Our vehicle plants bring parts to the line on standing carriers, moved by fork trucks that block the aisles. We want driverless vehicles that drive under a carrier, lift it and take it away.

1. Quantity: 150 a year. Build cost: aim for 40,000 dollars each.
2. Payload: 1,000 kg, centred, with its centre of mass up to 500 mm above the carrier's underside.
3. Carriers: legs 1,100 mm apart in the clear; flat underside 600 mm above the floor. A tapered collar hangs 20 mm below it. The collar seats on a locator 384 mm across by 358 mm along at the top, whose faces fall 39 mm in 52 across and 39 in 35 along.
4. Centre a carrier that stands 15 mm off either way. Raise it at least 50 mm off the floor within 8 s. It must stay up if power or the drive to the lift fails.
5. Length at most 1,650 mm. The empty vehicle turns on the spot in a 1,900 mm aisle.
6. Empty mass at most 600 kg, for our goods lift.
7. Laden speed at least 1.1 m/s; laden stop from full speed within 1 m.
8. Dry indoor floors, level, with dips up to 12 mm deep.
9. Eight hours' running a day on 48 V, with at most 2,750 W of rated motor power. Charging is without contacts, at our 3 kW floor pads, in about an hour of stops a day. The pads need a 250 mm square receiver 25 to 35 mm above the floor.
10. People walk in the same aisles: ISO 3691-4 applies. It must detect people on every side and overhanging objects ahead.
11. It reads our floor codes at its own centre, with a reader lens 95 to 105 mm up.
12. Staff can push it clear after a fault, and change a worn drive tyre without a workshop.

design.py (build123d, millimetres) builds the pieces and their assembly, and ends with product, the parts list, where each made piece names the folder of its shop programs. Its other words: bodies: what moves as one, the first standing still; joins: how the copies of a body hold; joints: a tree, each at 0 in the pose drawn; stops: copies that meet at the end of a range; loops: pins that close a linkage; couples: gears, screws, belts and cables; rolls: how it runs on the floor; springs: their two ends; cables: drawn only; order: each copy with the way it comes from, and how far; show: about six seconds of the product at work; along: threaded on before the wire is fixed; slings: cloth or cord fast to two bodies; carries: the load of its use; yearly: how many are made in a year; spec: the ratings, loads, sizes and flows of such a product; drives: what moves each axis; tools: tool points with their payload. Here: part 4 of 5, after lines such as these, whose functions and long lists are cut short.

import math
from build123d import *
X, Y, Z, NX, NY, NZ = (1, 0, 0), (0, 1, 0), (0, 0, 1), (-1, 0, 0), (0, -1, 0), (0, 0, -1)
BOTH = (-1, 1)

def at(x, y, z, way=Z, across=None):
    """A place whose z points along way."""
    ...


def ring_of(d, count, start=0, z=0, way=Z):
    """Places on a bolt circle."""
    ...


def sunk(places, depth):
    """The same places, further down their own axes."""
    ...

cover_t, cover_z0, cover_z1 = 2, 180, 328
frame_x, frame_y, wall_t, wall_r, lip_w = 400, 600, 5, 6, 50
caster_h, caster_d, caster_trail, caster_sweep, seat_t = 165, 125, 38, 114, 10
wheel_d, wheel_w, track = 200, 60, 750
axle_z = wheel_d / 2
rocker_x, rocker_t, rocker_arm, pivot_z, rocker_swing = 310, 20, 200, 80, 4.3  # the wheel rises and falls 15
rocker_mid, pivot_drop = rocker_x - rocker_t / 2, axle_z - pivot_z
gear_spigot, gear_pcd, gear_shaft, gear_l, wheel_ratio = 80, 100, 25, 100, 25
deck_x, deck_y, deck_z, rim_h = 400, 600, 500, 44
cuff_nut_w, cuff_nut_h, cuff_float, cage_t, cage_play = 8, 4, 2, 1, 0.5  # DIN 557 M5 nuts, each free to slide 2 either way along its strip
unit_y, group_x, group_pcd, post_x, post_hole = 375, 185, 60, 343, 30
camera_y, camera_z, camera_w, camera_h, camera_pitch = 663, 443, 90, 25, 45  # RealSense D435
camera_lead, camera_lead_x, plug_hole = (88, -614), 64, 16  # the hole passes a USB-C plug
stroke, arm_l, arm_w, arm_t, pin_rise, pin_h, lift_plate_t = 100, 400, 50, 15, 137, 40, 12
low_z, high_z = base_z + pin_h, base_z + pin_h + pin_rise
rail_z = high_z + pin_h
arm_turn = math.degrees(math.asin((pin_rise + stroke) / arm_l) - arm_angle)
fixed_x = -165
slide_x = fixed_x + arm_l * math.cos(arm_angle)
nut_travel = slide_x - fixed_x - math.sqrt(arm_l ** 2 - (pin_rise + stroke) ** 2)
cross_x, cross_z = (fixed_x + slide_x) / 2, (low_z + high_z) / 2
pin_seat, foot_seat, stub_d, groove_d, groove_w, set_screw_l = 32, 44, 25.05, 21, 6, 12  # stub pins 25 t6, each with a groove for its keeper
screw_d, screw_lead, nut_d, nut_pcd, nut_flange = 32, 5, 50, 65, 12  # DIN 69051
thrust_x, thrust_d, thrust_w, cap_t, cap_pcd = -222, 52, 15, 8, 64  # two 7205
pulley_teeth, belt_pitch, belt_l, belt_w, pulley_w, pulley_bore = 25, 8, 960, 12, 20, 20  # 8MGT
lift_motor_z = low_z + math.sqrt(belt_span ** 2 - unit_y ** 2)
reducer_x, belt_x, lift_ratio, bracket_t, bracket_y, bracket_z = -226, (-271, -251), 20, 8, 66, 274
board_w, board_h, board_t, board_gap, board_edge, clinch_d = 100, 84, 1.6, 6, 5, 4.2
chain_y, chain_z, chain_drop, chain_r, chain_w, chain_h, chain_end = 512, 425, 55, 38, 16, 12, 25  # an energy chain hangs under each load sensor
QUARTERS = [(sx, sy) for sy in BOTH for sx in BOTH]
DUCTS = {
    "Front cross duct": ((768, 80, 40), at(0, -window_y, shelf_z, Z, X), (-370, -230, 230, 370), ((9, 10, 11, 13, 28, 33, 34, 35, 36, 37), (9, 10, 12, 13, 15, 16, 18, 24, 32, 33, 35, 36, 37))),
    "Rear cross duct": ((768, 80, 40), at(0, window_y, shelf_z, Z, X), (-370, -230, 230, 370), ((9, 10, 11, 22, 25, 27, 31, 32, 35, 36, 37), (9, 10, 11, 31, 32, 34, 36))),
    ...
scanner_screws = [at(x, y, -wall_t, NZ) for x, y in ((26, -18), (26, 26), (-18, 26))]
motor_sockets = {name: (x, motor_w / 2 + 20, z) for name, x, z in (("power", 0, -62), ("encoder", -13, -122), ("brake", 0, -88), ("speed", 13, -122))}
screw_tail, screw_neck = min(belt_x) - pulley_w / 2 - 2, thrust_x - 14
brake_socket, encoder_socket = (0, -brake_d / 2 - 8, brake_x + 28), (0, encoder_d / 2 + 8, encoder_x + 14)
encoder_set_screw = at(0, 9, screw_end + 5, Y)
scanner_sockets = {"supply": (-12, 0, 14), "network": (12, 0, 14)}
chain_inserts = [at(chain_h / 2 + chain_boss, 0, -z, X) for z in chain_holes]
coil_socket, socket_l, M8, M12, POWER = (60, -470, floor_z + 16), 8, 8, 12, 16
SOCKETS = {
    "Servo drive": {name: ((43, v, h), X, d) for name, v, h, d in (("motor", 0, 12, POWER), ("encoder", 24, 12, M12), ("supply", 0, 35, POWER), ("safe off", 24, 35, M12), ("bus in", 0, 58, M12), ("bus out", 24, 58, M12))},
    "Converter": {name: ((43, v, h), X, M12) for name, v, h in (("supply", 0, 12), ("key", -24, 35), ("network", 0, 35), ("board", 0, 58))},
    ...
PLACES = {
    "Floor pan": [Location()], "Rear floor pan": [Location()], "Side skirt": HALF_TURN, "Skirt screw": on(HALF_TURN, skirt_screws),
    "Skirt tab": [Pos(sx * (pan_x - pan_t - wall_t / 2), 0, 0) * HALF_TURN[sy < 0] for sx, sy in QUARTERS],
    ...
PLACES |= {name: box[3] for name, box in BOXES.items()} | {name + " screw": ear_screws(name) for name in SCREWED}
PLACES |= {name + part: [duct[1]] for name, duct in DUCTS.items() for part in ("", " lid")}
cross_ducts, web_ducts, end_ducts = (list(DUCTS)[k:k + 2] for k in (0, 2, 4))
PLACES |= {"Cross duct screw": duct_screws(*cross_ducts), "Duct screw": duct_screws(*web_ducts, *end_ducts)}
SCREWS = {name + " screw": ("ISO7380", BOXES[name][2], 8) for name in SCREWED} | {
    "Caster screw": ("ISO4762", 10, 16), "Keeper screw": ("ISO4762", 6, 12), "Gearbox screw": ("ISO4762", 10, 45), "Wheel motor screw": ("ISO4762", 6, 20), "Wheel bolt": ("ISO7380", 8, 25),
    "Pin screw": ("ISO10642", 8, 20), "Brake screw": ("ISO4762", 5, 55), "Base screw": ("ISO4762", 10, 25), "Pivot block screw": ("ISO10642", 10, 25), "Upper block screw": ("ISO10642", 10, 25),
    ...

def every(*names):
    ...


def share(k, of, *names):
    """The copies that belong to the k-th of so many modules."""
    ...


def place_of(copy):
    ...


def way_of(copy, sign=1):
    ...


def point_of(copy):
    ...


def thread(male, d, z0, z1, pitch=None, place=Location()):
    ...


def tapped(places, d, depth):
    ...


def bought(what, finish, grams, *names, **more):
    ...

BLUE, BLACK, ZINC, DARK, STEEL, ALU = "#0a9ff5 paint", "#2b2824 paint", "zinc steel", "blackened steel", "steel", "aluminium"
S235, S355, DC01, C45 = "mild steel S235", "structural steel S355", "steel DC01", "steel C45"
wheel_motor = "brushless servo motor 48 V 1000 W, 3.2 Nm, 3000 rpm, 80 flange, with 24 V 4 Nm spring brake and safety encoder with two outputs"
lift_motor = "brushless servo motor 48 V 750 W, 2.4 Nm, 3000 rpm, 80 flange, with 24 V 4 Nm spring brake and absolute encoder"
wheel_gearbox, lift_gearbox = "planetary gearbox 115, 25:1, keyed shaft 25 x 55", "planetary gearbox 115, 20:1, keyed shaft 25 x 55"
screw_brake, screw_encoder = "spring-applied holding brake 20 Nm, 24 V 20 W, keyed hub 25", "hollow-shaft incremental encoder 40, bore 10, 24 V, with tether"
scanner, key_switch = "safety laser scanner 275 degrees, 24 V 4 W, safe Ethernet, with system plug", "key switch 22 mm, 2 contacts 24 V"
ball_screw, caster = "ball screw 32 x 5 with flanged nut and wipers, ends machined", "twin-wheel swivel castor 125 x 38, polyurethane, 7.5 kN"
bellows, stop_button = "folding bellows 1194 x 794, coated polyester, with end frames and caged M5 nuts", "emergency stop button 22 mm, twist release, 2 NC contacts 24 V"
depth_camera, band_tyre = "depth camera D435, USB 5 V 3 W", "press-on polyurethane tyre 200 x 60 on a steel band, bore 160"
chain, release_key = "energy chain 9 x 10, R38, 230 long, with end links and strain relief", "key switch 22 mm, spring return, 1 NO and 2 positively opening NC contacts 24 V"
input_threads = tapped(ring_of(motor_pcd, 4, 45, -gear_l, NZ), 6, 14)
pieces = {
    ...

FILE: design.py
    **bought("rubber edge trim for 5 mm plate", "black rubber", 10, "Window trim", material="rubber EPDM"), **bought("rubber edge trim for 5 mm plate, long", "black rubber", 16, "Service trim", "Side trim", material="rubber EPDM"),
    **bought("rubber edge trim for 3 mm sheet", "black rubber", 10, "Hood trim", "Door trim", material="rubber EPDM"),
    **bought(caster, ZINC, 1100, "Caster plate"), **bought(caster, ZINC, 900, "Caster fork"), **bought(caster, "#7a5a3c rubber", 1800, "Caster wheel"),
    **bought("flanged plain bush 25 x 28 x 16.5, steel-backed PTFE", "bronze", 19, "Rocker bush", "Inner arm bush", "Outer arm bush", "Lower roller bush", "Upper roller bush"),
    **bought(band_tyre, "#b5532a rubber", 690, "Tyre", material="TPU"), **bought(band_tyre, STEEL, 970, "Tyre band", material=S235),
    **bought("taper roller bearing 32008 X", STEEL, 180, "Taper cone"), **bought("taper roller bearing 32008 X", STEEL, 90, "Taper cup"),
    **bought("radial shaft seal 50 x 68 x 7", "black rubber", 20, "Axle seal", material="rubber NBR"),
    **bought("nylon-insert bearing nut GUK M40 x 1.5", STEEL, 90, "Axle nut", "Sleeve nut", threads=[thread(False, 40, 0, -12, 1.5)]),
    **bought("nylon-insert bearing nut GUK M25 x 1.5", STEEL, 38, "Screw locknut", threads=[thread(False, 25, 0, -10.5, 1.5)]),
    **bought(wheel_gearbox, ALU, 4000, "Wheel gearbox", threads=tapped(ring_of(gear_pcd, 4, 45), 10, 17) + input_threads),
    **bought(wheel_gearbox, STEEL, 1300, "Wheel gear output"), **bought(wheel_gearbox, STEEL, 200, "Wheel gear input"),
    **bought(lift_gearbox, ALU, 4000, "Lift gearbox", threads=tapped(ring_of(gear_pcd, 4, 45), 10, 17) + input_threads),
    **bought(lift_gearbox, STEEL, 1300, "Lift gear output"), **bought(lift_gearbox, STEEL, 200, "Lift gear input"),
    **bought(wheel_motor, "black paint", 2900, "Wheel motor"), **bought(wheel_motor, STEEL, 1000, "Wheel rotor"),
    **bought(lift_motor, "black paint", 2500, "Lift motor"), **bought(lift_motor, STEEL, 850, "Lift rotor"),
    **bought("parallel key DIN 6885 A 8 x 7 x 40", STEEL, 17, "Axle key", "Motor key"), **bought("parallel key DIN 6885 A 6 x 6 x 40", STEEL, 11, "Pulley key"),
    **bought("parallel key DIN 6885 A 8 x 7 x 25", STEEL, 10, "Brake key"),
    **bought("rubber buffer 40 x 60, M8 stud", "black rubber", 100, "Bump buffer", material="rubber NR", threads=[thread(True, 8, 0, -10)]),
    **bought("rubber ring buffer 34 x 15.5 x 13, 80 Shore A", "black rubber", 10, "Droop buffer", material="rubber NR"), **bought("large washer 11 x 34 x 3", ZINC, 19, "Droop washer", material=S235),
    **bought("dog-point set screw M8 x 12, DIN 915", DARK, 3, "Foot pin keeper", "Carriage pin keeper", "Head pin keeper", threads=[thread(True, 8, 2.25, set_screw_l)]),
    **bought("rubber buffer 25 x 15, M8 stud", "black rubber", 18, "Cover pad", material="rubber NR", threads=[thread(True, 8, 0, -10)]),
    **bought(screw_brake, "black paint", 1800, "Screw brake"), **bought(screw_brake, STEEL, 250, "Brake disc"),
    **bought(screw_encoder, ALU, 90, "Screw encoder"), **bought(screw_encoder, STEEL, 30, "Encoder hub", threads=tapped([encoder_set_screw], 3, 4)),
    **bought(ball_screw, STEEL, 2900, "Ball screw", threads=[thread(True, 25, screw_neck, thrust_x, 1.5)]), **bought(ball_screw, STEEL, 600, "Ball nut"),
    **bought("angular contact ball bearing 7205 B 2RS", STEEL, 55, "Thrust inner ring"), **bought("angular contact ball bearing 7205 B 2RS", STEEL, 75, "Thrust outer ring"),
    **bought("timing pulley 8MGT, 25 teeth, 12 belt, no flanges, bore 20 with keyway", STEEL, 370, "Pulley", threads=tapped([at(0, 27, 0, Y)], 5, 27 - pulley_bore / 2)),
    **bought("timing pulley 8MGT, 25 teeth, 12 belt, flanged, bore 25 with keyway", STEEL, 380, "Motor pulley", threads=tapped([at(0, 27, 0, Y)], 5, 27 - gear_shaft / 2)),
    **bought("timing belt 8MGT-960-12, carbon cord", "black rubber", 55, "Belt", material="TPU"),
    **bought("inductive proximity switch M12 x 1, 4 mm range, 24 V PNP", "brass", 25, "Limit switch", threads=[thread(True, 12, -11.5, 25, 1)]),
    **bought("sensor nut M12 x 1", "brass", 4, "Limit switch nut", threads=[thread(False, 12, 0, 4, 1)]),
    **bought("diffuse photoelectric sensor M18 x 1, background suppression, range 3 to 150 mm, 24 V PNP", "#f0e6b4 plastic", 45, "Load sensor", threads=[thread(True, 18, -11, 24, 1)]),
    **bought("sensor nut M18 x 1", "brass", 8, "Load sensor nut", threads=[thread(False, 18, 0, 4, 1)]),
    **bought(chain, "black plastic", 20, "Chain end", material="PA6", threads=tapped(chain_inserts, 4, 6)),
    **{name: {"bought": f"slotted wiring duct {w} x {h}, {length} long", "finish": "grey plastic", "material": "PVC"} for name, ((length, w, h), *rest) in DUCTS.items()},
    **{name + " lid": {"bought": f"wiring duct lid {w}, {length} long", "finish": "grey plastic", "material": "PVC"} for name, ((length, w, h), *rest) in DUCTS.items()},
    **bought(bellows, "#4a4744 fabric", 1500, "Bellows", material="fabric"),
    **bought(bellows, BLACK, 1200, "Bellows frame", material="aluminium 5052-H32"), **bought(bellows, ALU, 0.1, "Bellows rivet"),
    **bought(bellows, ZINC, 1.4, "Bellows nut", material=S235, threads=[thread(False, 5, 0, cuff_nut_h)]),
    **bought(depth_camera, ALU, 62, "Depth camera", threads=tapped([at(s * camera_pitch / 2, 0, -camera_h, NZ) for s in BOTH], 3, 4)),
    **bought(depth_camera, "black plastic", 6, "Camera face"), **bought(depth_camera, "#8c8894 plastic", 1, "Camera lens"),
    **bought(scanner, "#141414 plastic", 630, "Scanner", threads=tapped(sunk(scanner_screws, wall_t), 5, 13)), **bought(scanner, "#141414 plastic", 40, "Scanner plug"),
    **bought("inductive charging receiver coil 250 x 250, 3 kW", "#30343a plastic", 2800, "Charging coil"),
    **bought("antistatic drag strap 25 x 3, conductive rubber with a wire core", "black rubber", 14, "Earth strap", material="rubber NBR"),
    **bought("self-adhesive patch antenna 2.4 and 5 GHz", "black plastic", 12, "Antenna"),
    **bought("weld stud M3 x 16", STEEL, 1, "Lamp stud", material=S235, threads=[thread(True, 3, 1, 16)]),
    **bought("nylon spacer 3.2 x 8 x 6", "white plastic", 0.2, "Lamp spacer", material="PA6"),
    **bought(stop_button, "#f03c3c plastic", 20, "Stop button", threads=[thread(True, 22, 0, -14, 1.5)]), **bought(stop_button, "#f5dc14 plastic", 8, "Stop collar"),
    **bought(stop_button, "black plastic", 40, "Stop contacts", threads=[thread(False, 22, -cover_t, -cover_t - 14, 1.5)]),
    **bought("push button 19 mm, 24 V, with nut", "stainless steel", 25, "Reset button", threads=[thread(True, 19, 0, -16, 1)]),
    **bought("push button 19 mm, 24 V, with nut", "stainless steel", 3, "Reset nut", threads=[thread(False, 19, 0, 3, 1)]),
    **bought(key_switch, "chrome", 35, "Key switch", threads=[thread(True, 22, 0, -16, 1.5)]), **bought(key_switch, "black plastic", 40, "Key contacts", threads=[thread(False, 22, -wall_t, -wall_t - 14, 1.5)]),
    **bought(release_key, "chrome", 35, "Release key", threads=[thread(True, 22, 0, -16, 1.5)]),
    **bought(release_key, "black plastic", 50, "Release contacts", threads=[thread(False, 22, -wall_t, -wall_t - 14, 1.5)]),
    **bought("servo drive 48 V, 30 A, 70 A peak, CAN in and out, with safe torque off and 24 V brake output", ALU, 600, "Servo drive"),
    **bought("DC/DC converter 48 V to 24 V 240 W, two fused outputs, remote on/off", ALU, 550, "Converter"),
    **bought("fanless vehicle computer 24 V 35 W with inertial sensor and three CAN ports", "dark grey paint", 1100, "Computer"),
    **bought("safety controller 24 V 8 W, two channels, four encoder inputs, safe Ethernet, 16 M12 ports", "yellow plastic", 650, "Safety controller"),
    **bought("Ethernet switch 24 V 12 W, 8 M12 ports, PoE", "grey paint", 450, "Network switch"),
    **bought("safe brake driver 48 V to 24 V, four outputs of 1 A, with release input", "yellow plastic", 300, "Brake module"),
    **bought("WLAN client 6 W, powered over Ethernet", "grey paint", 400, "Radio"),
    **bought("LiFePO4 battery pack 48 V 60 Ah, 200 A peak, with BMS protection and thermistors", "#3c6e46 paint", 30000, "Battery"),
    **bought("inductive charging unit 48 V 60 A, CAN, fused", ALU, 3000, "Charger"),
    **bought("fuse 100 A 80 V in a covered two-pole terminal box", "black plastic", 350, "Fuse"),
    **bought("contactor 48 V 200 A with precharge, coil 24 V 3 W", "black plastic", 430, "Contactor"),
    **bought("covered three-pole distributor 250 A with fuses 3 x 40 A, 2 x 10 A and 80 A", "#d96a1e plastic", 900, "Busbar"),
    **bought("passive M12 junction box 24 V, 12 ports and two trunks", "grey plastic", 380, "Junction box"),
    **bought("floor code camera 5 W, powered over Ethernet, reads at 100 mm", "dark grey paint", 250, "Code camera"),
    **bought("lockable battery isolator switch 48 V 200 A", "red plastic", 260, "Isolator"),
    **bought("two-pole charging socket 48 V 100 A with screw cap", "black plastic", 180, "Service socket"),
    **bought("warning sounder 24 V 5 W", "black plastic", 140, "Loudspeaker"),
}

SIDES, ENDS, CORNERS = ("left", "right"), ("front", "rear"), ("front left", "front right", "rear left", "rear right")
bodies = {"chassis": ["Floor pan-1"]}
joints = [{"name": "lift", "type": "slide", "on": "chassis", "moves": "deck", "at": (post_x, -unit_y, rail_z - 60), "axis": Z, "range": [0, stroke]}]
joins, stops, loops, couples = [], [], [], []


def hinge(name, carrier, point, axis, **more):
    joints.append({"name": name, "type": "hinge", "on": carrier, "moves": name, "at": point, "axis": axis, **more})


def join(kind, first, second):
    """Each of the first with its like in the second; the shorter list is shared out evenly."""
    count = max(len(first), len(second))
    joins.extend([first[k * len(first) // count], second[k * len(second) // count], kind] for k in range(count))


for k, side in enumerate(SIDES):
    rocker, wheel, rotor, x = f"{side} rocker", f"{side} wheel", f"{side} rotor", BOTH[k] * rocker_mid
    bodies[rocker] = share(k, 2, "Rocker", "Pivot sleeve", "Sleeve nut", "Rocker bush", "Bearing housing", "Taper cup", "Axle seal", "Wheel gearbox", "Wheel motor", "Gearbox screw", "Wheel motor screw")
    bodies[rocker] += share(k, 2, "Spring seat", "Lower spring collar")
    bodies[wheel] = share(k, 2, "Axle", "Taper cone", "Axle nut", "Wheel hub", "Tyre", "Tyre band", "Wheel bolt", "Wheel gear output", "Axle key")
    bodies[rotor] = share(k, 2, "Wheel rotor", "Wheel gear input")
    hinge(rocker, "chassis", (x, -rocker_arm, pivot_z), X, range=[-rocker_swing, rocker_swing])
    hinge(wheel, rocker, (BOTH[k] * track / 2, 0, axle_z), X)
    hinge(rotor, rocker, point_of(f"Wheel motor-{k + 1}"), X)
    couples.append({"follows": rotor, "drive": wheel, "ratio": wheel_ratio, "between": share(k, 2, "Wheel gear input", "Wheel gear output"), "unit": True})
    stops += [{"joint": rocker, "at": s * rocker_swing, "between": share(k, 2, *pair)} for s, pair in ((1, ("Rocker", "Bump buffer")), (-1, ("Spring seat", "Droop buffer")))]

for k, corner in enumerate(CORNERS):
    bodies[f"{corner} swivel"], bodies[f"{corner} caster"] = [f"Caster fork-{k + 1}"], [f"Caster wheel-{k + 1}"]
    hinge(f"{corner} swivel", "chassis", (*point_of(f"Caster plate-{k + 1}")[:2], caster_h - 20), Z)
    hinge(f"{corner} caster", f"{corner} swivel", point_of(f"Caster wheel-{k + 1}"), X)

# Each roller turns on its pin, but is listed with the body that carries the pin
bodies["deck"] = every("Deck plate", "Deck rib", "Deck screw", "Sensor seat", "Load sensor", "Load sensor nut", "Docking frame", "Dock bolt", "Dock dowel", "Upper rim screw", "Upper rail",
                       "Upper block", "Upper block screw", "Upper track", "Upper track screw", "Head pin", "Head spacer", "Guide post", "Post screw")
bodies["deck"] += every("Head pin keeper", "Chain hanger") + share(1, 2, "End rim", "Side rim", "Bellows frame", "Bellows nut", "Bellows rivet", "Chain end", "Chain screw")
bodies["lift shaft"] = every("Lift gear output", "Motor key", "Motor pulley") + share(1, 2, "Pulley set screw")
bodies["lift rotor"] = every("Lift rotor", "Lift gear input")
for k, end in enumerate(ENDS):
    outer, inner, carriage, screw = (f"{end} {name}" for name in ("outer arms", "inner arms", "carriage", "screw"))
    y = BOTH[k] * unit_y
    _, carriage_caps, centre_caps, head_caps, slider_caps = (share(5 * k + i, 10, "Pin cap", "Pin screw") for i in range(5))
    bodies["deck"] += head_caps
    bodies[outer] = share(k, 2, "Outer arm", "Outer arm bush", "Outer brace", "Outer brace screw", "Centre tie", "Slider tie", "Upper roller", "Upper roller bush") + centre_caps + slider_caps
    bodies[inner] = share(k, 2, "Inner arm", "Inner arm bush", "Inner brace", "Inner brace screw")
    bodies[carriage] = share(k, 2, "Carriage", "Ball nut", "Ball nut screw", "Carriage pin", "Carriage pin keeper", "Lower roller", "Lower roller bush") + carriage_caps
    bodies[screw] = share(k, 2, "Ball screw", "Thrust inner ring", "Screw sleeve", "Brake disc", "Brake key", "Screw locknut", "Pulley", "Pulley key", "Encoder hub", "Encoder set screw") + [f"Pulley set screw-{k + 1}"]
    hinge(outer, "chassis", (fixed_x, y, low_z), NY, range=[0, arm_turn])
    hinge(inner, outer, (cross_x, y, cross_z), Y, range=[0, 2 * arm_turn])
    hinge(screw, "chassis", (thrust_x + thrust_w, y, low_z), X)
    joints.append({"name": carriage, "type": "slide", "on": "chassis", "moves": carriage, "at": (slide_x, y, low_z), "axis": NX, "range": [0, nut_travel]})
    loops += [{"between": [inner, "deck"], "at": (fixed_x, y, high_z), "axis": Y}, {"between": [inner, carriage], "at": (slide_x, y, low_z), "axis": Y},
              {"between": ["deck", outer], "type": "slot", "along": X, "at": (slide_x, y, high_z), "axis": Y}]
hinge("lift shaft", "chassis", (reducer_x, 0, lift_motor_z), X)
hinge("lift rotor", "chassis", point_of("Lift motor-1"), X)
couples += [
    {"follows": "front screw", "drive": "front carriage", "ratio": 360 / screw_lead, "between": ["Ball screw-1", "Ball nut-1"], "unit": True},
    {"follows": "lift shaft", "drive": "front screw", "between": ["Motor pulley-1", "Pulley-1"], "belt": "Belt-1"},
    {"follows": "rear screw", "drive": "lift shaft", "between": ["Pulley-2", "Motor pulley-2"], "belt": "Belt-2"},
    {"follows": "rear carriage", "drive": "rear screw", "ratio": screw_lead / 360, "between": ["Ball nut-2", "Ball screw-2"], "unit": True},
    {"follows": "lift rotor", "drive": "lift shaft", "ratio": lift_ratio, "between": ["Lift gear input-1", "Lift gear output-1"], "unit": True},
]

# MAG fillet welds; the covers' and the deck's outer seams are TIG welded and ground flush; the lamps' studs go on by a stud gun
pans, webs, frames, bulkheads = every("Floor pan", "Rear floor pan"), ["Left web-1", "Right web-1"], ["Side frame-2", "Side frame-1"], every("Bulkhead", "Rear bulkhead")
corner_walls, bumper_walls = (["Left {} wall-1".format(w), "Right {} wall-1".format(w), "Right {} wall-2".format(w), "Left {} wall-2".format(w)] for w in ("corner", "bumper"))
for pan, wall, ribs in zip(pans, bulkheads, ((1, 4), (2, 3))):
    join("weld", webs + frames + [wall, "Motor hood-1"] + [f"Cross rib-{k}" for k in ribs], [pan])
join("weld", every("Skirt tab"), pans)
join("weld", every("Motor hood"), webs)
join("weld", webs + frames, bulkheads[:1])
join("weld", webs + frames, bulkheads[1:])
for walls in (webs, frames):
    join("weld", every("Cross rib"), walls[::-1])
    join("weld", every("Shelf"), walls)
    join("weld", every("Caster seat"), walls * 2)
for wall in bulkheads:
    join("weld", every("Shelf"), [wall])
join("weld", every("Rocker lug"), every("Shelf"))
join("weld", every("Rocker lug"), ["Cross rib-4", "Cross rib-1"])
join("weld", every("End ledge"), bulkheads)
join("weld", every("Side ledge"), frames * 2)
join("weld", every("Lifting eye"), frames * 2)
join("weld", every("Scanner seat"), bulkheads)
for first, second in (("Spring seat", "Rocker"), ("Lower spring collar", "Spring seat"), ("Upper spring collar", "Shelf"), ("Chain post", "Lift flange"), ("Chain hanger", "Deck plate")):
    join("weld", every(first), every(second))
for copy in every("Long standoff", "Short standoff"):
    x, y, _ = way_of(copy)
    join("weld", [copy], [frames[x > 0] if x else bulkheads[y > 0]])
join("weld", every("Bumper top"), bumper_walls)
join("weld", every("Corner bevel"), bumper_walls)
join("weld", every("Corner bevel"), every("Bumper top"))
join("weld", every("Corner top"), corner_walls)
join("weld", every("Lamp stud"), corner_walls)
join("weld", every("Screw cup")[:8], corner_walls)
join("weld", every("Screw cup")[8:], every("Side cover", "Rear cover"))
for piece in ("Front cover", "Nose", "Nose bar"):
    join("weld", every("Nose cheek"), every(piece))
join("weld", share(0, 2, "End rim", "Side rim"), every("Lift flange"))
join("weld", share(1, 2, "End rim", "Side rim") + every("Deck rib", "Sensor seat"), every("Deck plate"))
join("weld", every("Camera hood"), every("Camera mount"))
for first, second in (("Rocker bush", "Pivot sleeve"), ("Inner arm bush", "Inner arm"), ("Outer arm bush", "Outer arm")):
    for k in range(len(PLACES[first])):
        per = len(PLACES[first]) // len(PLACES[second])
        joins.append([f"{first}-{k + 1}", f"{second}-{k // per + 1 if per == 2 else k // 6 * 2 + k % 2 + 1}", "press"])
for first, second in (("Lower roller bush", "Lower roller"), ("Upper roller bush", "Upper roller"), ("Taper cup", "Bearing housing"), ("Axle seal", "Bearing housing"), ("Tyre band", "Wheel hub"), ("Axle key", "Wheel gear output"),
                      ("Taper cone", "Axle"), ("Foot pin", "Pivot block"), ("Carriage pin", "Carriage"), ("Head pin", "Upper block"), ("Guide bush", "Guide column"), ("Pulley key", "Ball screw"), ("Brake key", "Ball screw"),
                      ("Motor key", "Lift gear output"), ("Battery stud", "Battery tray"), ("Dock dowel", "Deck plate"),
                      ("Board standoff", "Control tray"), ("Panel nut", "Nose"), ("Window nut", "Side cover"), ("Droop buffer", "Droop tube")):
    join("press", every(first), every(second))
join("press", every("Wheel gear input", "Lift gear input"), every("Wheel rotor", "Lift rotor"))  # each gearbox's own clamp hub grips the motor shaft
join("press", every("Base dowel"), every("Shelf") * 2)
join("snap", every("Camera grommet"), every("Camera mount"))
join("snap", every("Window trim"), frames[::-1] + bulkheads)
join("snap", every("Service trim"), bulkheads[1:])
join("snap", every("Side trim"), frames[::-1])
join("snap", every("Hood trim", "Door trim"), every("Motor hood", "Battery tray"))
join("snap", every(*(name + " lid" for name in DUCTS)), every(*DUCTS))
join("glue", every("Bellows frame"), every("Bellows"))
join("glue", every("Antenna"), every("Radio window"))


def put(copies, way, travel=None):
    return [{"put": list(copies), "from": way, "travel": travel or 700}]


def along(copies, sign=1, travel=None):
    """Each copy comes along its own axis; those that come the same way share a step."""
    ways = dict.fromkeys(way_of(copy, sign) for copy in copies)
    return [step for way in ways for step in put([copy for copy in copies if way_of(copy, sign) == way], way, travel)]


def screw_in(copies, room=5):
    names = dict.fromkeys(copy.rpartition("-")[0] for copy in copies)
    return [step for name in names for step in along([c for c in copies if c.rpartition("-")[0] == name], 1, SCREWS[name][2] + room)]


def boxed(*names):
    return [step for name in names for step in along(every(name), 1, 60) + screw_in(every(name + " screw"), 100)]


def group(name, first, steps, way, travel=None):
    return [{"group": name, "steps": [{"put": first}] + steps}] + put(["@" + name], way, travel)


def rocker_on(k):
    """The spring is pressed home by jacking the rocker up until the droop screw reaches the shelf."""
    def own(*names):
        return share(k, 2, *names)

    out, back = (BOTH[k], 0, 0), (-BOTH[k], 0, 0)
    cones, cups = own("Taper cone"), own("Taper cup")
    hub = group(f"{SIDES[k]} hub", own("Bearing housing"), put([cones[1], cups[1]], out) + put(own("Axle seal"), out) + put(own("Axle"), out) + put([cones[0], cups[0]], back) + put(own("Axle nut"), back), out)
    gearbox = group(f"{SIDES[k]} gearbox", own("Wheel gearbox", "Wheel gear output", "Wheel gear input"), put(own("Axle key"), (0, BOTH[k], 0)), back)
    steps = put(own("Spring seat"), Z) + put(own("Lower spring collar"), Z) + group(f"{SIDES[k]} sleeve", own("Pivot sleeve"), along(own("Rocker bush"), -1), X) + put(own("Sleeve nut"), NX)
    steps += gearbox + hub + screw_in(own("Gearbox screw")) + put(own("Wheel motor", "Wheel rotor"), back) + screw_in(own("Wheel motor screw")) + put(own("Wheel spring"), Z)
    steps = group(f"{SIDES[k]} rocker", own("Rocker"), steps, NZ) + put(own("Rocker pin"), out) + screw_in(own("Keeper screw"))
    return steps + put(own("Droop tube"), NZ) + put(own("Droop buffer"), NZ) + put(own("Droop washer"), NZ) + screw_in(own("Droop screw"))


def wheel_on(k):
    """Straight in from the side, and so out again for a new tyre."""
    wheel = group(f"{SIDES[k]} wheel", share(k, 2, "Wheel hub"), put(share(k, 2, "Tyre", "Tyre band"), (-BOTH[k], 0, 0)), (BOTH[k], 0, 0))
    return wheel + screw_in(share(k, 2, "Wheel bolt"))


def caster_on(k):
    return put(share(k, 4, "Caster plate", "Caster fork", "Caster wheel"), NZ) + screw_in(share(k, 4, "Caster screw"))


def lift_unit(k):
    def own(*names):
        return share(k, 2, *names)

    def bushed(name, i):
        copy = own(name)[i]
        return group(f"{ENDS[k]} {name.lower()} {i + 1}", [copy], put(own(name + " bush")[i::2], way_of(copy, -1)), way_of(copy))

    def pinned(name, pins, way):
        return group(f"{ENDS[k]} {name.lower()} with pins", own(name), along(own(pins)) + along(own(pins + " keeper"), 1, 30), way)

    inner, outer, braces = own("Thrust inner ring"), own("Thrust outer ring"), own("Inner brace screw", "Outer brace screw")
    steps = pinned("Carriage", "Carriage pin", NX) + screw_in(own("Ball nut screw")) + put(own("Brake key"), Y) + put(own("Screw brake", "Brake disc"), NX) + put(own("Screw sleeve"), NX)
    steps += pinned("Pivot block", "Foot pin", NX) + screw_in(own("Brake screw")) + put([inner[1], outer[1]], NX) + put([inner[0], outer[0]], NX) + put(own("Screw locknut"), NX)
    steps += put(own("Bearing cap"), NX) + screw_in(own("Cap screw")) + put(own("Pulley key"), Y) + put(own("Pulley"), NX) + screw_in([f"Pulley set screw-{k + 1}"])
    steps += put(own("Screw encoder", "Encoder hub"), X) + screw_in(own("Encoder set screw"))
    unit = group(f"{ENDS[k]} spindle", own("Ball screw", "Ball nut"), steps, Z) + screw_in(own("Pivot block screw", "Encoder screw"))
    for i, column in enumerate(own("Guide column")):
        unit += group(f"{ENDS[k]} column {i + 1}", [column], put([own("Guide bush")[i]], Z), Z)
    rail = pinned("Upper block", "Head pin", NZ) + put(own("Upper track"), NZ) + screw_in(own("Upper block screw", "Upper track screw")) + put(own("Guide post"), NZ) + screw_in(own("Post screw"))
    unit += screw_in(own("Column screw")) + group(f"{ENDS[k]} rail", own("Upper rail"), rail, Z)
    # Each arm slides onto pins that are there, and each tie into an arm that is there
    unit += bushed("Inner arm", 0) + put(own("Centre tie", "Inner brace"), Y) + screw_in(braces[:1]) + bushed("Inner arm", 1) + screw_in(braces[1:2]) + along(own("Head spacer"))
    unit += bushed("Upper roller", 0) + bushed("Outer arm", 0) + put(own("Slider tie", "Outer brace"), Y) + screw_in(braces[2:3]) + bushed("Upper roller", 1) + bushed("Outer arm", 1) + screw_in(braces[3:])
    unit += [step for i, copy in enumerate(own("Lower track")) for step in put([copy], (0, BOTH[i], 0))] + screw_in(own("Lower track screw"))
    unit += bushed("Lower roller", 0) + bushed("Lower roller", 1) + along(own("Pin cap")) + screw_in(own("Pin screw"))
    nuts = own("Limit switch nut")
    unit += group(f"{ENDS[k]} switches", own("Switch bracket"), put(own("Limit switch"), Y) + put(nuts[:2], Y) + put(nuts[2:], NY), Y) + screw_in(own("Switch screw"))
    return group(f"{ENDS[k]} lift unit", own("Lift base"), unit, Z) + screw_in(own("Base screw"))


def corner_cover(k):
    def own(*names):
        return share(k, 4, *names)

    sx, sy = QUARTERS[k]
    inward, outward = (0, -sy, 0), (0, sy, 0)
    steps = along(every("Screw cup")[2 * k:2 * k + 2], -1, 30) + put(own("Lamp stud"), inward, 30) + put(own("Corner top"), Z)
    for name in ("Lamp lens", "Lamp spacer", "Lamp board", "Lamp nut"):
        steps += put(own(name), inward, 30)
    steps += group(f"{CORNERS[k]} stop button", own("Stop button", "Stop collar"), [], outward) + put(own("Stop contacts"), inward, 30)
    if k in (1, 2):
        steps += put([f"Reset button-{k}"], (sx, 0, 0)) + put([f"Reset nut-{k}"], (-sx, 0, 0), 40)
    return group(f"{CORNERS[k]} cover", [corner_walls[k]], steps, (sx, sy, 0))


order = [{"put": pans}] + put(every("Skirt tab"), Z) + put(webs, Z) + put(every("Motor hood"), Z) + put(every("Cross rib"), Z) + put(every("Caster seat"), Z) + put(every("Rocker lug"), Z) + put(every("Shelf"), Z)
order += put(every("Upper spring collar"), NZ) + put(frames, Z)
order += put(bulkheads, Z) + put(every("Scanner seat")[:2], NY) + put(every("Scanner seat")[2:], Y) + put(every("End ledge", "Side ledge"), Z) + put(every("Lifting eye"), Z) + along(every("Long standoff", "Short standoff"))
order += along(every("Window trim", "Service trim", "Side trim", "Hood trim"), 1, 30) + put(every("Base dowel"), Z) + screw_in(every("Bracket screw"))
order += [step for k in range(4) for step in caster_on(k)] + put(every("Bump buffer"), NZ) + boxed("Code camera") + rocker_on(0) + rocker_on(1)
order += put(every("Charging coil"), Z) + screw_in(every("Coil screw")) + boxed("Charger", "Contactor", "Busbar", "Fuse", "Loudspeaker", "Junction box", "Safety controller", "Network switch", "Brake module")
order += put(every("Service prop"), Z) + screw_in(every("Prop screw"))
# The harness is laid into the ducts before their lids go on, and before the lift units, the motor and the belts
for s, duct, screws in zip(BOTH, end_ducts, (share(k, 5, "Duct screw") for k in (3, 4))):
    order += [{"put": copies, "path": [[0, 0, -drop], [0, -s * 50, 0], [0, 0, 150]]} for copies, drop in ((every(duct), 12), (screws, 35), (every(duct + " lid"), 12))]
for ducts, screws in ((web_ducts, every("Duct screw")[:12]), (cross_ducts, every("Cross duct screw"))):
    order += along(every(*ducts), 1, 60) + screw_in(screws, 100) + along(every(*(name + " lid" for name in ducts)), 1, 60)
order += group("service plate", every("Service plate"), boxed("Isolator", "Service socket") + put(every("Key switch", "Release key"), Y) + put(every("Key contacts", "Release contacts"), NY), Y) + screw_in(every("Service screw"))
order += put(every("Earth strap"), Y) + screw_in(every("Earth screw")) + put(share(0, 2, "Scanner", "Scanner plug"), NY) + put(share(1, 2, "Scanner", "Scanner plug"), Y) + screw_in(every("Scanner screw"))
order += put(every("Power tray"), NX) + group("control tray", every("Control tray"), put(every("Board standoff"), NX), X) + screw_in(every("Tray screw"))
order += boxed("Servo drive", "Converter", "Computer", "Radio") + put(every("Interface board"), X) + screw_in(every("Board screw")) + lift_unit(0) + lift_unit(1)
order += put(share(1, 2, "Bracket nut"), Z, 50) + put(share(1, 2, "Bracket washer"), Z, 50)
order += group("lift drive", every("Motor bracket"), screw_in(every("Jacking screw")) + put(every("Lift gearbox", "Lift gear output", "Lift gear input"), X) + screw_in(every("Reducer screw")) + put(every("Lift motor", "Lift rotor"), X)
               + screw_in(every("Lift motor screw")) + put(every("Motor key"), Y) + put(["Motor pulley-2"], NX) + put(["Motor pulley-1"], NX) + screw_in(share(1, 2, "Pulley set screw")), Z)
# Each endless belt is hooked on its motor pulley and slid sideways onto the screw's, the bracket let down; they are changed with the deck on its props and the bellows unscrewed
order += [{"put": [belt], "in_place": "wound"} for belt in every("Belt")[::-1]]
# With the belts jacked tight, the lower nuts are run up to the foot by hand, dry, and the upper ones are tightened on them
order += put(share(0, 2, "Bracket washer"), Z, 24) + put(share(0, 2, "Bracket nut"), Z, 24)
order += group("fixed rim", every("Lift flange"), put(share(0, 2, "End rim"), Z) + put(share(0, 2, "Side rim"), Z) + put(every("Chain post"), Z), Z) + screw_in(every("Flange screw"))
order += put(every("Bellows", "Bellows frame", "Bellows nut", "Bellows rivet"), Z) + screw_in(every("Lower rim screw"))
order += group("deck", every("Deck plate"), put(share(1, 2, "End rim"), NZ) + put(share(1, 2, "Side rim"), NZ) + put(every("Deck rib", "Sensor seat", "Chain hanger"), NZ) + put(every("Dock dowel"), Z)
               + put(every("Docking frame"), Z) + screw_in(every("Dock bolt")) + put(every("Load sensor"), NZ) + put(every("Load sensor nut"), NZ)
               + put(every("Chain end"), NZ) + screw_in(share(1, 2, "Chain screw")), Z) + screw_in(every("Deck screw"))
# The chains' fixed ends are screwed on with the deck raised, before the bellows is drawn up to it
order += screw_in(share(0, 2, "Chain screw")) + screw_in(every("Upper rim screw"))
# The post screws are tightened last, through the deck's holes, with the deck down: each post then stands true in its bush
order += group("camera", every("Camera mount"), put(every("Camera hood"), Z) + [{"put": every("Camera grommet"), "path": [[0, 0, 10], [0, -60, 0]]}]
               + put(every("Depth camera", "Camera face", "Camera lens"), NY) + screw_in(every("Camera screw")) + put(every("Camera plate"), Y)
               + screw_in(every("Mount screw")), NY) + screw_in(every("Camera plate screw"))
# The battery is plugged in through its door. To change it, the rear cover and the rear bumper come off
order += group("battery", every("Battery tray"), put(every("Battery stud"), NZ) + along(every("Door trim"), 1, 30) + put(every("Battery"), Z) + put(every("Battery nut"), Z), Y) + screw_in(every("Door screw"))
for k, corner in enumerate(CORNERS):
    order += group(f"{corner} bumper", [bumper_walls[k]], put([f"Corner bevel-{k + 1}"], Z) + put([f"Bumper top-{k + 1}"], Z), Z)[:1]
    order += [{"put": [f"@{corner} bumper"], "path": [[0, 0, 46], [150 * v for v in (*QUARTERS[k], 0)]]}]
order += wheel_on(0) + wheel_on(1) + put(["Side skirt-1"], X) + put(["Side skirt-2"], NX) + screw_in(every("Skirt screw"))
order += put(["End bumper-1"], NY) + put(["End bumper-2"], Y) + put(["Side bumper-1"], X) + put(["Side bumper-2"], NX)
order += [{"put": [copy], "path": [[0, 0, 17], [math.copysign(150, v) if abs(v) > frame else 0 for v, frame in zip(point_of(copy), (frame_x, frame_y, deck_z))]]} for copy in every("Bumper screw")]
order += along(every("Cover pad"))
for k in range(2):
    out = (-BOTH[k], 0, 0)
    order += group(f"side cover {k + 1}", [f"Side cover-{k + 1}"], along(share(k, 2, "Window nut")) + along(every("Screw cup")[8 + 2 * k:10 + 2 * k], -1) + put([f"Radio window-{k + 1}"], out) + screw_in(share(k, 2, "Window screw"))
                   + put([f"Antenna-{k + 1}"], (BOTH[k], 0, 0)), out)
order += group("rear cover", every("Rear cover"), along(every("Screw cup")[12:], -1), Y)
order += group("front cover", every("Nose"), along(every("Panel nut")) + put(every("Nose bar"), Y) + put(["Nose cheek-1"], NX) + put(["Nose cheek-2"], X) + put(every("Front cover"), Z), NY)
for k in range(4):
    order += corner_cover(k)
order += screw_in(every("Cover screw", "Bar screw")) + along(every("Sloping panel")) + screw_in(every("Panel screw"))


def lead(copy, point, way, body="chassis"):
    """Where a cable leaves a copy, and which way."""
    place = place_of(copy) * at(*point, way)
    return body, place.position, Plane(place).z_dir


def port(copy, socket):
    point, way, _ = SOCKETS[copy.rpartition("-")[0]][socket]
    return lead(copy, Vector(point) + Vector(way) * socket_l, way)


def cable(d, start, *corners, end, colour="black", moving=0):
    """Straight runs with bends of three diameters' radius, or of a corner's fourth number. None in a corner keeps the coordinate of the point before, ... takes that of the end;
    the first `moving` corners ride with the start."""
    points = [start[1]]
    for corner in corners:
        points.append(Vector(*(before if v is None else last if v is ... else v for v, before, last in zip(corner, points[-1], end[1]))))
    points.append(end[1])
    through = [[start[0], start[1], start[2]]]
    for k, (a, b, c) in enumerate(zip(points, points[1:], points[2:])):
        into, out = (b - a).normalized(), (c - b).normalized()
        run = (corners[k][3] if len(corners[k]) > 3 else 3.15 * d) * math.tan(math.radians(into.get_angle(out)) / 2)
        body = start[0] if k < moving else "chassis"
        through += [[body, b - into * run, into], [body, b + out * run, out]][(b - into * run - through[-1][1]).length < 0.1:]
    through.append([end[0], end[1], -end[2]])
    return {"d": d, "finish": f"{colour} rubber", "through": [[body, [round(v, 2) for v in p], [round(v, 4) for v in way]] for body, p, way in through]}


# The interface board's plugs stand in two rows: Mini-Fit Jr. for the supply, Micro-Fit 1 x 4 for the safety controller, 2 x 2 for the computer and 2 x 3 for the boxes
board_plugs = {name: (x, y) for name, x, y in (("supply", -36, 22), ("safety", -36, 0), ("computer", -36, -22), ("front", 36, 14), ("rear", 36, -14))}


def plug(name):
    return lead("Interface board-1", (*board_plugs[name], board_t + 7), Z)


# Rails
#   48 V, 100 A fused: battery > fuse > isolator > distributor (16 mm2). The service socket joins at the fuse, for a flat pack.
#     On this bar: the charger (80 A fuse, 16 mm2), the converter and the brake module (10 A each, 1.5 mm2).
#     The charger gives current only while it sees the battery's voltage, so the open isolator stops it too.
#   48 V switched: distributor > contactor 1 > contactor 2 > distributor > three servo drives (40 A fuse and 2 x 6 mm2 each, 70 A peak for 2 s).
#   24 V, 10 A: converter > interface board > computer, safety controller and both junction boxes; its second output feeds the network switch.
#     The lower key switch turns the converter on and off; the charger works with it off.
# Motion
#   CAN runs from the computer through the three drives, and ends in a terminating plug. Battery and charger have a CAN port of their own, and so has the interface board.
#   Each motor: its servo drive, by a motor cable and an encoder cable. The lift motor's brake goes by its motor cable.
# Safety
#   Stop buttons, reset buttons and the rear limit switches: junction boxes, then a two-channel trunk to the safety controller, which also takes the front limit switches.
#   Scanners: 24 V from the junction boxes; their safe signals and their scans go by Ethernet through the switch, to the safety controller and to the computer.
#   The safety controller reads both wheels' safety encoders, for speed and scanner fields, and both ball screws' encoders: if these differ, a belt has failed.
#   It drives both contactor coils, each drive's safe torque off and the brake module, so a stop cuts the drives and drops all five brakes.
#   The upper key, the release key, frees the two wheel brakes so that the robot can be pushed: its NO contact goes to the brake module. It springs back when it is let go.
#     Its two NC contacts open first, and lie in the two channels of the stop buttons, at the rear junction box: while it is turned both contactors are open
#     and every drive's torque is off, and the robot drives again only when the key is back and a reset button has been pressed.
# Others
#   Lamps, sounder and load sensors: junction boxes, then a second trunk to the interface board. Radio and code camera: power and data from the switch. Depth camera: computer, by USB.
# Ways
#   A lidded duct runs along each web, two cross the shelves under the belts, and one hangs under each bulkhead's lip. No lead passes through a belt's loop or a scissor.
_ = None
left_drive, right_drive, lift_drive = every("Servo drive")
front_box, rear_box = every("Junction box")
battery, fuse, isolator, busbar, charger, converter = every("Battery", "Fuse", "Isolator", "Busbar", "Charger", "Converter")
computer, safety, network, brakes, radio = every("Computer", "Safety controller", "Network switch", "Brake module", "Radio")


def wheel(k, socket):
    return lead(f"Wheel motor-{k + 1}", motor_sockets[socket], Y, f"{SIDES[k]} rocker")


def contacts(copy, t=cover_t, aside=0):
    return lead(copy, (aside, 0, -t - 44), NZ)


def tail(copy, z):
    return lead(copy, (0, 0, z), Z if z > 0 else NZ, "deck" if copy in bodies["deck"] else "chassis")


def chain_tip(k, body):
    return lead(f"Chain end-{k}", (0, 0, -chain_end), NZ, body)


def bight(s):
    """Down an energy chain, round its bend and up to the post."""
    return (_, _, chain_z - chain_end - chain_drop - chain_r, chain_r), (s * 2 * chain_r, _, _, chain_r)


def chained(s):
    """From a load sensor into its chain, and through it."""
    return (_, _, chain_z + 18), (_, s * chain_y, _), *bight(s)


def scanner_port(k, socket):
    return lead(f"Scanner plug-{k}", scanner_sockets[socket], Z)


cables = [
    # 48 V
    cable(10, port(battery, "plus"), (_, 686, _), (_, _, ...), end=port(fuse, "battery plus"), colour="red"),
    cable(10, port(battery, "minus"), (_, 686, _), (_, _, ...), end=port(fuse, "battery minus")),
    cable(10, port("Service socket-1", "minus"), (_, 559, _), (..., _, ...), end=port(fuse, "socket minus")),
    cable(10, port("Service socket-1", "plus"), (_, 548, _), (..., _, ...), end=port(fuse, "socket plus"), colour="red"),
    cable(10, port(fuse, "plus"), (_, 537, _), (..., _, ...), end=port(isolator, "in"), colour="red"),
    cable(10, port(isolator, "out"), (_, 585, _), (152, 522, 228), (_, -544, _), (..., _, _), (_, -580, ...), end=port(busbar, "plus"), colour="red"),
    cable(10, port(fuse, "minus"), (_, 570, _), (_, 506, 228), (_, -527, _), (-22, _, _), (..., _, ...), end=port(busbar, "minus")),
    cable(10, port(busbar, "to contactors"), (_, ..., _), (_, _, ...), end=port("Contactor-1", "in"), colour="red"),
    cable(10, port("Contactor-1", "out"), (-82, _, _), (_, ..., _), end=port("Contactor-2", "in"), colour="red"),
    cable(10, port("Contactor-2", "out"), (-71, _, _), (_, -503, _), (..., _, ...), end=port(busbar, "from contactors"), colour="red"),
    cable(10, port(charger, "plus"), (..., _, _), (_, _, ...), end=port(busbar, "charger plus"), colour="red"),
    cable(10, port(charger, "minus"), (..., _, _), (_, _, ...), end=port(busbar, "charger minus")),
    cable(10, lead("Charging coil-1", coil_socket, Z), (_, _, ...), (_, ..., _), end=port(charger, "coil"), colour="orange"),
    cable(9, port(busbar, "left drive"), (_, -577, _), (-41, -537, 232), (-174, _, _), (_, -216, _), (_, -186, 266), (_, -128, _), (-417, _, 264), (..., -114, ...), end=port(left_drive, "supply"), colour="red"),
    cable(9, port(busbar, "right drive"), (_, -546, _), (-142, _, _), (-181, _, 224), (_, 64, _), (_, 85, 262), (_, 135, _), (-396, _, _), (..., _, ...), end=port(right_drive, "supply"), colour="red"),
    cable(9, port(busbar, "lift drive"), (_, -562, _), (-164, _, _), (_, -519, _), (_, -500, 230), (_, -234, _), (_, -218, 266), (-215, -148, _), (-364, _, 279), (..., -201, ...),
          end=port(lift_drive, "supply"), colour="red"),
    cable(6, port(busbar, "converter"), (_, -581, _), (-126, -540, 219), (-172, -501, 223), (_, 101, _), (_, _, 283), (_, 151, _), (-372, _, _), (..., 199, ...), end=port(converter, "supply"), colour="red"),
    cable(6, port(busbar, "brakes"), (_, -585, _), (_, -559, 232), (160, _, _), (_, -226, _), (259, _, 314), (..., ..., _), end=port(brakes, "supply"), colour="red"),
    # Motors and brakes; each wheel motor's leads bend between the motor and the cross duct as its rocker swings
    cable(9, wheel(0, "power"), (_, _, 270), (_, -107, _), (_, -158, 282), (-239, _, _), (-362, _, 267), (..., -122, ...), end=port(left_drive, "motor"), colour="orange", moving=1),
    cable(6, wheel(0, "encoder"), (_, _, 276), (_, -110, _), (_, -119, 274), (_, -141, _), (-114, _, _), (-153, _, 261), (-163, -117, _), (-351, _, _), (..., _, ...),
          end=port(left_drive, "encoder"), colour="green", moving=1),
    cable(6, wheel(0, "speed"), (_, _, 262), (_, -122, _), (265, _, _), (_, -26, _), (_, _, 324), (..., ..., _), end=port(safety, "left speed"), colour="yellow", moving=1),
    cable(4, wheel(0, "brake"), (_, _, 276), (_, -121, _), (_, -135, 263), (_, -166, _), (..., _, _), (_, -201, _), (_, _, 307), (_, ..., _), end=port(brakes, "left wheel"), moving=1),
    cable(9, wheel(1, "power"), (_, _, 270), (_, 125, _), (..., _, ...), end=port(right_drive, "motor"), colour="orange", moving=1),
    cable(6, wheel(1, "encoder"), (_, _, 276), (_, 116, _), (47, _, 271), (-391, _, _), (..., _, ...), end=port(right_drive, "encoder"), colour="green", moving=1),
    cable(6, wheel(1, "speed"), (_, _, 262), (_, 122, _), (335, _, _), (_, 61, 310), (..., ..., 333), end=port(safety, "right speed"), colour="yellow", moving=1),
    cable(4, wheel(1, "brake"), (_, _, 276), (_, -106, _), (_, -135, 267), (..., _, _), (_, -191, _), (_, _, 307), (_, ..., _), end=port(brakes, "right wheel"), moving=1),
    cable(9, lead("Lift motor-1", motor_sockets["power"], Y), (_, -90, _), (-59, _, 272), (_, -176, _), (-153, _, _), (-171, _, 279), (-355, -179, _), (-371, -178, 267), (..., _, _), (_, -210, ...),
          end=port(lift_drive, "motor"), colour="orange"),
    cable(6, lead("Lift motor-1", motor_sockets["encoder"], Y), (_, -92, _), (_, _, 274), (_, -170, _), (-52, _, _), (-64, _, 286), (-305, _, _), (-316, _, 264), (..., _, _), (_, -191, ...),
          end=port(lift_drive, "encoder"), colour="green"),

    cable(4, lead("Screw brake-1", brake_socket, NY), (_, _, 232), (_, -207, _), (_, _, 262), (_, -175, _), (306, _, _), (315, -199, _), (_, _, 307), (..., ..., _), end=port(brakes, "front screw")),
    cable(5, lead("Screw encoder-1", encoder_socket, Y), (_, _, 348), (_, -251, _), (_, -185, 275), (_, -102, _), (_, _, 308), (..., ..., 328), end=port(safety, "front screw"), colour="yellow"),
    cable(4, lead("Screw brake-2", brake_socket, NY), (_, _, 227), (-142, 337, 244), (-162, _, _), (_, 324, 229), (_, -101, _), (_, _, 259), (-136, _, _), (_, -135, _), (311, _, _),
          (_, -194, 283), (_, _, 307), (..., ..., _), end=port(brakes, "rear screw")),
    cable(5, lead("Screw encoder-2", encoder_socket, Y), (_, _, 348), (_, 252, _), (264, 205, 299), (_, _, 276), (_, 95, _), (_, _, 303), (..., ..., 328), end=port(safety, "rear screw"), colour="yellow"),
    # 24 V and CAN
    cable(6, port(converter, "board"), (_, 221, _), (-406, 179, 266), (418, _, _), (446, ..., ...), end=plug("supply"), colour="red"),
    cable(5, port(converter, "network"), (_, 224, _), (-398, 178, 287), (-387, _, 283), (233, _, _), (251, _, 280), (_, 229, _), (262, _, 305), (..., ..., 313), end=port(network, "supply"), colour="red"),
    cable(6, plug("safety"), (439, _, _), (_, 180, _), (353, _, _), (_, ..., _), (_, _, 324), (..., _, _), end=port(safety, "board")),
    cable(6, plug("computer"), (..., _, _), (_, 220, ...), end=port(computer, "board")),
    cable(6, plug("front"), (444, _, _), (405, 182, 284), (301, 126, _), (-135, _, _), (-156, _, 279), (_, 86, _), (_, _, 231), (-195, _, _), (_, -472, _), (-190, -482, 228), (_, -534, _),
          (_, _, 296), (..., ..., 318), end=port(front_box, "board")),
    cable(6, plug("rear"), (438, _, _), (_, 167, _), (-153, _, _), (-174, _, 274), (_, 207, _), (_, _, 230), (_, ..., _), (_, _, 296), (..., _, 317), end=port(rear_box, "board")),
    cable(4, contacts("Key contacts-1", wall_t), (_, 623, _), (-40, 525, 267), (-167, _, 229), (_, 200, _), (_, _, 260), (_, 173, _), (..., _, _), (_, 188, ...), end=port(converter, "key")),
    cable(5, port(computer, "drives"), (_, -112, _), (380, _, 281), (_, 158, 267), (..., _, _), (_, 140, ...), end=port(right_drive, "bus in"), colour="purple"),
    cable(5, port(right_drive, "bus out"), (_, 112, _), (-437, _, 232), (_, -112, _), (..., _, ...), end=port(left_drive, "bus in"), colour="purple"),
    cable(5, port(left_drive, "bus out"), (_, -183, _), (_, -219, ...), end=port(lift_drive, "bus in"), colour="purple"),
    cable(5, port(battery, "bus"), (_, 588, _), (162, 563, 224), (_, ..., _), (131, _, 179), (105, _, ...), end=port(charger, "bus in"), colour="purple"),
    cable(5, port(charger, "bus out"), (101, _, _), (137, _, 193), (166, _, _), (_, _, 228), (_, 82, _), (_, _, 260), (_, 114, _), (378, _, _), (..., _, ...), end=port(computer, "battery"), colour="purple"),
    # Safety
    cable(5, port(safety, "left drive"), (_, _, 328), (259, -44, 310), (_, _, 280), (_, -124, _), (-7, _, _), (-16, _, 286), (-411, _, _), (..., _, ...), end=port(left_drive, "safe off"), colour="yellow"),
    cable(5, port(safety, "right drive"), (_, _, 327), (246, 82, 304), (_, _, 276), (_, 135, _), (-392, _, _), (..., 106, ...), end=port(right_drive, "safe off"), colour="yellow"),
    cable(5, port(safety, "lift drive"), (_, _, 328), (350, -67, 300), (_, _, 273), (_, -160, _), (333, _, 258), (-386, _, _), (-396, _, 262), (..., -186, ...), end=port(lift_drive, "safe off"), colour="yellow"),
    cable(4, port(safety, "coil 1"), (_, _, 324), (302, -64, 310), (_, -102, _), (_, _, 277), (300, -158, 280), (-144, _, _), (_, -191, _), (-165, _, 222), (_, ..., _), (..., _, 207),
          end=port("Contactor-1", "coil"), colour="yellow"),
    cable(4, port(safety, "coil 2"), (_, _, 324), (266, -79, 302), (_, _, 281), (_, -135, _), (-114, _, _), (-129, _, 265), (-189, -103, _), (_, _, 224), (_, ..., _), (..., _, 185),
          end=port("Contactor-2", "coil"), colour="yellow"),
    cable(6, port(safety, "brakes"), (_, _, 331), (332, -100, _), (_, _, 274), (_, -196, _), (_, _, 315), (..., ..., _), end=port(brakes, "safety"), colour="yellow"),
    cable(4, contacts("Release contacts-1", wall_t, -9), (_, 622, _), (179, 502, 232), (_, ..., _), (_, _, 307), (..., _, _), end=port(brakes, "key")),
    cable(4, contacts("Release contacts-1", wall_t, 9), (_, 604, _), (_, 585, 288), (_, 544, _), (_, _, 314), (_, 570, _), (-199, _, _), (..., ..., _), end=port(rear_box, "key"), colour="yellow"),
    cable(7, port(front_box, "safety"), (_, _, 312), (-207, -557, _), (-130, _, 308), (148, _, _), (172, _, 310), (_, -512, _), (_, _, 231), (_, ..., _), (_, _, 327), (..., _, _),
          end=port(safety, "front trunk"), colour="yellow"),
    cable(7, port(rear_box, "safety"), (_, _, 312), (-182, _, _), (_, _, 226), (_, 196, _), (_, _, 276), (_, 142, _), (257, _, _), (_, 95, _), (_, _, 327), (..., ..., _),
          end=port(safety, "rear trunk"), colour="yellow"),
    cable(4, tail("Limit switch-1", 33), (_, -224, _), (_, -218, 302), (..., ..., 319), end=port(safety, "limit 1")),
    cable(4, tail("Limit switch-2", 33), (_, -223, _), (..., ..., 318), end=port(safety, "limit 2")),
    cable(4, tail("Limit switch-3", 33), (_, 554, _), (-241, _, _), (_, 492, _), (..., ..., _), end=port(rear_box, "limit 1")),
    cable(4, tail("Limit switch-4", 33), (_, 532, _), (_, 559, 311), (102, _, 302), (..., _, _), (_, ..., _), end=port(rear_box, "limit 2")),
    # Ethernet, USB and antennas
    cable(6, scanner_port(1, "network"), (-340, _, _), (-305, -620, _), (_, _, 264), (-249, -572, _), (-211, _, 309), (190, _, _), (_, -531, _), (_, _, 230), (_, ..., _), (_, _, 323), (..., _, _),
          end=port(network, "scanner 1"), colour="green"),
    cable(6, scanner_port(2, "network"), (340, _, _), (305, -617, _), (_, _, 265), (_, -574, _), (189, _, _), (_, _, 223), (_, ..., _), (_, _, 319), (..., _, _), end=port(network, "scanner 2"), colour="green"),
    cable(6, scanner_port(3, "network"), (-326, _, _), (_, 608, 149), (-268, _, 271), (_, 562, _), (-190, _, _), (_, 509, 232), (_, 215, _), (-159, _, 275), (_, 167, _), (258, _, _),
          (_, 215, _), (_, _, 314), (..., ..., _), end=port(network, "scanner 3"), colour="green"),
    cable(6, scanner_port(4, "network"), (340, _, _), (305, 620, _), (_, _, 269), (190, 526, _), (_, _, 230), (_, 252, _), (_, _, 261), (282, _, 314), (..., ..., _), end=port(network, "scanner 4"), colour="green"),
    cable(6, port(computer, "network"), (_, -119, _), (..., _, 300), (_, 167, _), (_, ..., 324), end=port(network, "computer"), colour="green"),
    cable(6, port(safety, "network"), (_, _, 324), (..., 162, 319), (_, ..., _), end=port(network, "safety"), colour="green"),
    cable(6, port(radio, "network"), (_, -178, _), (343, _, _), (_, 202, _), (_, _, 315), (..., ..., _), end=port(network, "radio"), colour="green"),
    cable(6, port("Code camera-1", "network"), (_, _, 260), (_, 140, _), (297, _, _), (317, _, 278), (_, 199, _), (_, _, 312), (..., ..., 323), end=port(network, "code camera"), colour="green"),
    cable(4, lead("Depth camera-1", (camera_w / 2, 0, -camera_h / 2 - 2), X), (camera_lead_x, _, _), (_, _, 410), (*camera_lead, 385), (_, _, 275), (267, _, _), (_, -511, _), (184, _, _),
          (_, _, 231), (_, -192, _), (_, _, 254), (_, -164, 286), (_, -113, _), (408, _, _), (..., _, ...), end=port(computer, "camera")),
    cable(3, tail("Antenna-1", -4), (476, _, _), (_, -208, _), (..., _, ...), end=port(radio, "right")),
    cable(3, tail("Antenna-2", -4), (-475, _, _), (_, -155, _), (-385, _, 258), (363, _, _), (..., _, 260), (_, -166, ...), end=port(radio, "left")),
    # Corners
    cable(5, contacts("Stop contacts-1"), (_, -657, _), (-340, -586, 285), (..., ..., 313), end=port(front_box, "left stop"), colour="yellow"),
    cable(4, tail("Lamp board-1", -7), (_, -627, _), (-342, _, 294), (_, -546, _), (..., ..., 305), end=port(front_box, "left lamp")),
    cable(5, scanner_port(1, "supply"), (-332, _, _), (_, -606, 160), (_, _, 294), (..., ..., 311), end=port(front_box, "left scanner")),
    cable(5, contacts("Stop contacts-2"), (_, -648, _), (271, _, 265), (_, -578, 305), (..., _, _), (_, ..., _), end=port(front_box, "right stop"), colour="yellow"),
    cable(4, tail("Lamp board-2", -7), (_, -566, _), (_, _, 302), (-279, _, _), (..., ..., _), end=port(front_box, "right lamp")),
    cable(5, scanner_port(2, "supply"), (332, _, _), (_, -608, 161), (274, _, 270), (_, -576, _), (_, _, 315), (-203, _, _), (..., ..., _), end=port(front_box, "right scanner")),
    cable(5, contacts("Stop contacts-3"), (_, 657, _), (-344, 599, 273), (_, 553, 286), (..., ..., 314), end=port(rear_box, "left stop"), colour="yellow"),
    cable(4, tail("Lamp board-3", -7), (_, 646, _), (_, 588, 302), (..., ..., _), end=port(rear_box, "left lamp")),
    cable(5, scanner_port(3, "supply"), (-339, _, _), (-319, 615, _), (_, _, 259), (..., ..., 314), end=port(rear_box, "left scanner")),
    cable(5, contacts("Stop contacts-4"), (_, 655, _), (273, 575, 316), (..., _, _), (_, ..., _), end=port(rear_box, "right stop"), colour="yellow"),
    cable(4, tail("Lamp board-4", -7), (_, 668, _), (262, 582, 302), (..., _, _), (_, ..., _), end=port(rear_box, "right lamp")),
    cable(5, scanner_port(4, "supply"), (332, _, _), (_, 615, 144), (_, _, 247), (275, 577, 304), (-201, _, _), (-212, _, 310), (..., 530, _), (_, ..., 301), end=port(rear_box, "right scanner")),
    cable(4, tail("Reset button-1", -30), (452, _, _), (367, -559, 302), (-196, _, _), (-204, _, 307), (..., ..., _), end=port(front_box, "reset")),
    cable(4, tail("Reset button-2", -30), (-453, _, _), (-391, 496, 302), (-369, _, _), (..., ..., _), end=port(rear_box, "reset")),
    cable(4, port("Loudspeaker-1", "signal"), (219, _, _), (_, _, 275), (267, _, _), (_, 572, _), (231, _, 302), (..., _, _), (_, ..., _), end=port(rear_box, "sounder")),
    # Each load sensor's lead runs in an energy chain, whose bend rolls up 50 as the deck rises 100
    cable(chain_h, chain_tip(3, "deck"), *bight(-1), end=chain_tip(1, "chassis")),
    cable(chain_h, chain_tip(4, "deck"), *bight(1), end=chain_tip(2, "chassis")),
    cable(4, tail("Load sensor-1", 30), *chained(-1), (_, _, 439), (_, -538, _), (_, _, 315), (_, -564, _), (-204, _, _), (..., ..., 306), end=port(front_box, "load"), moving=2),
    cable(4, tail("Load sensor-2", 30), *chained(1), (_, _, 439), (62, 535, _), (_, _, 308), (_, 562, _), (-211, _, _), (..., ..., _), end=port(rear_box, "load"), moving=2),
]
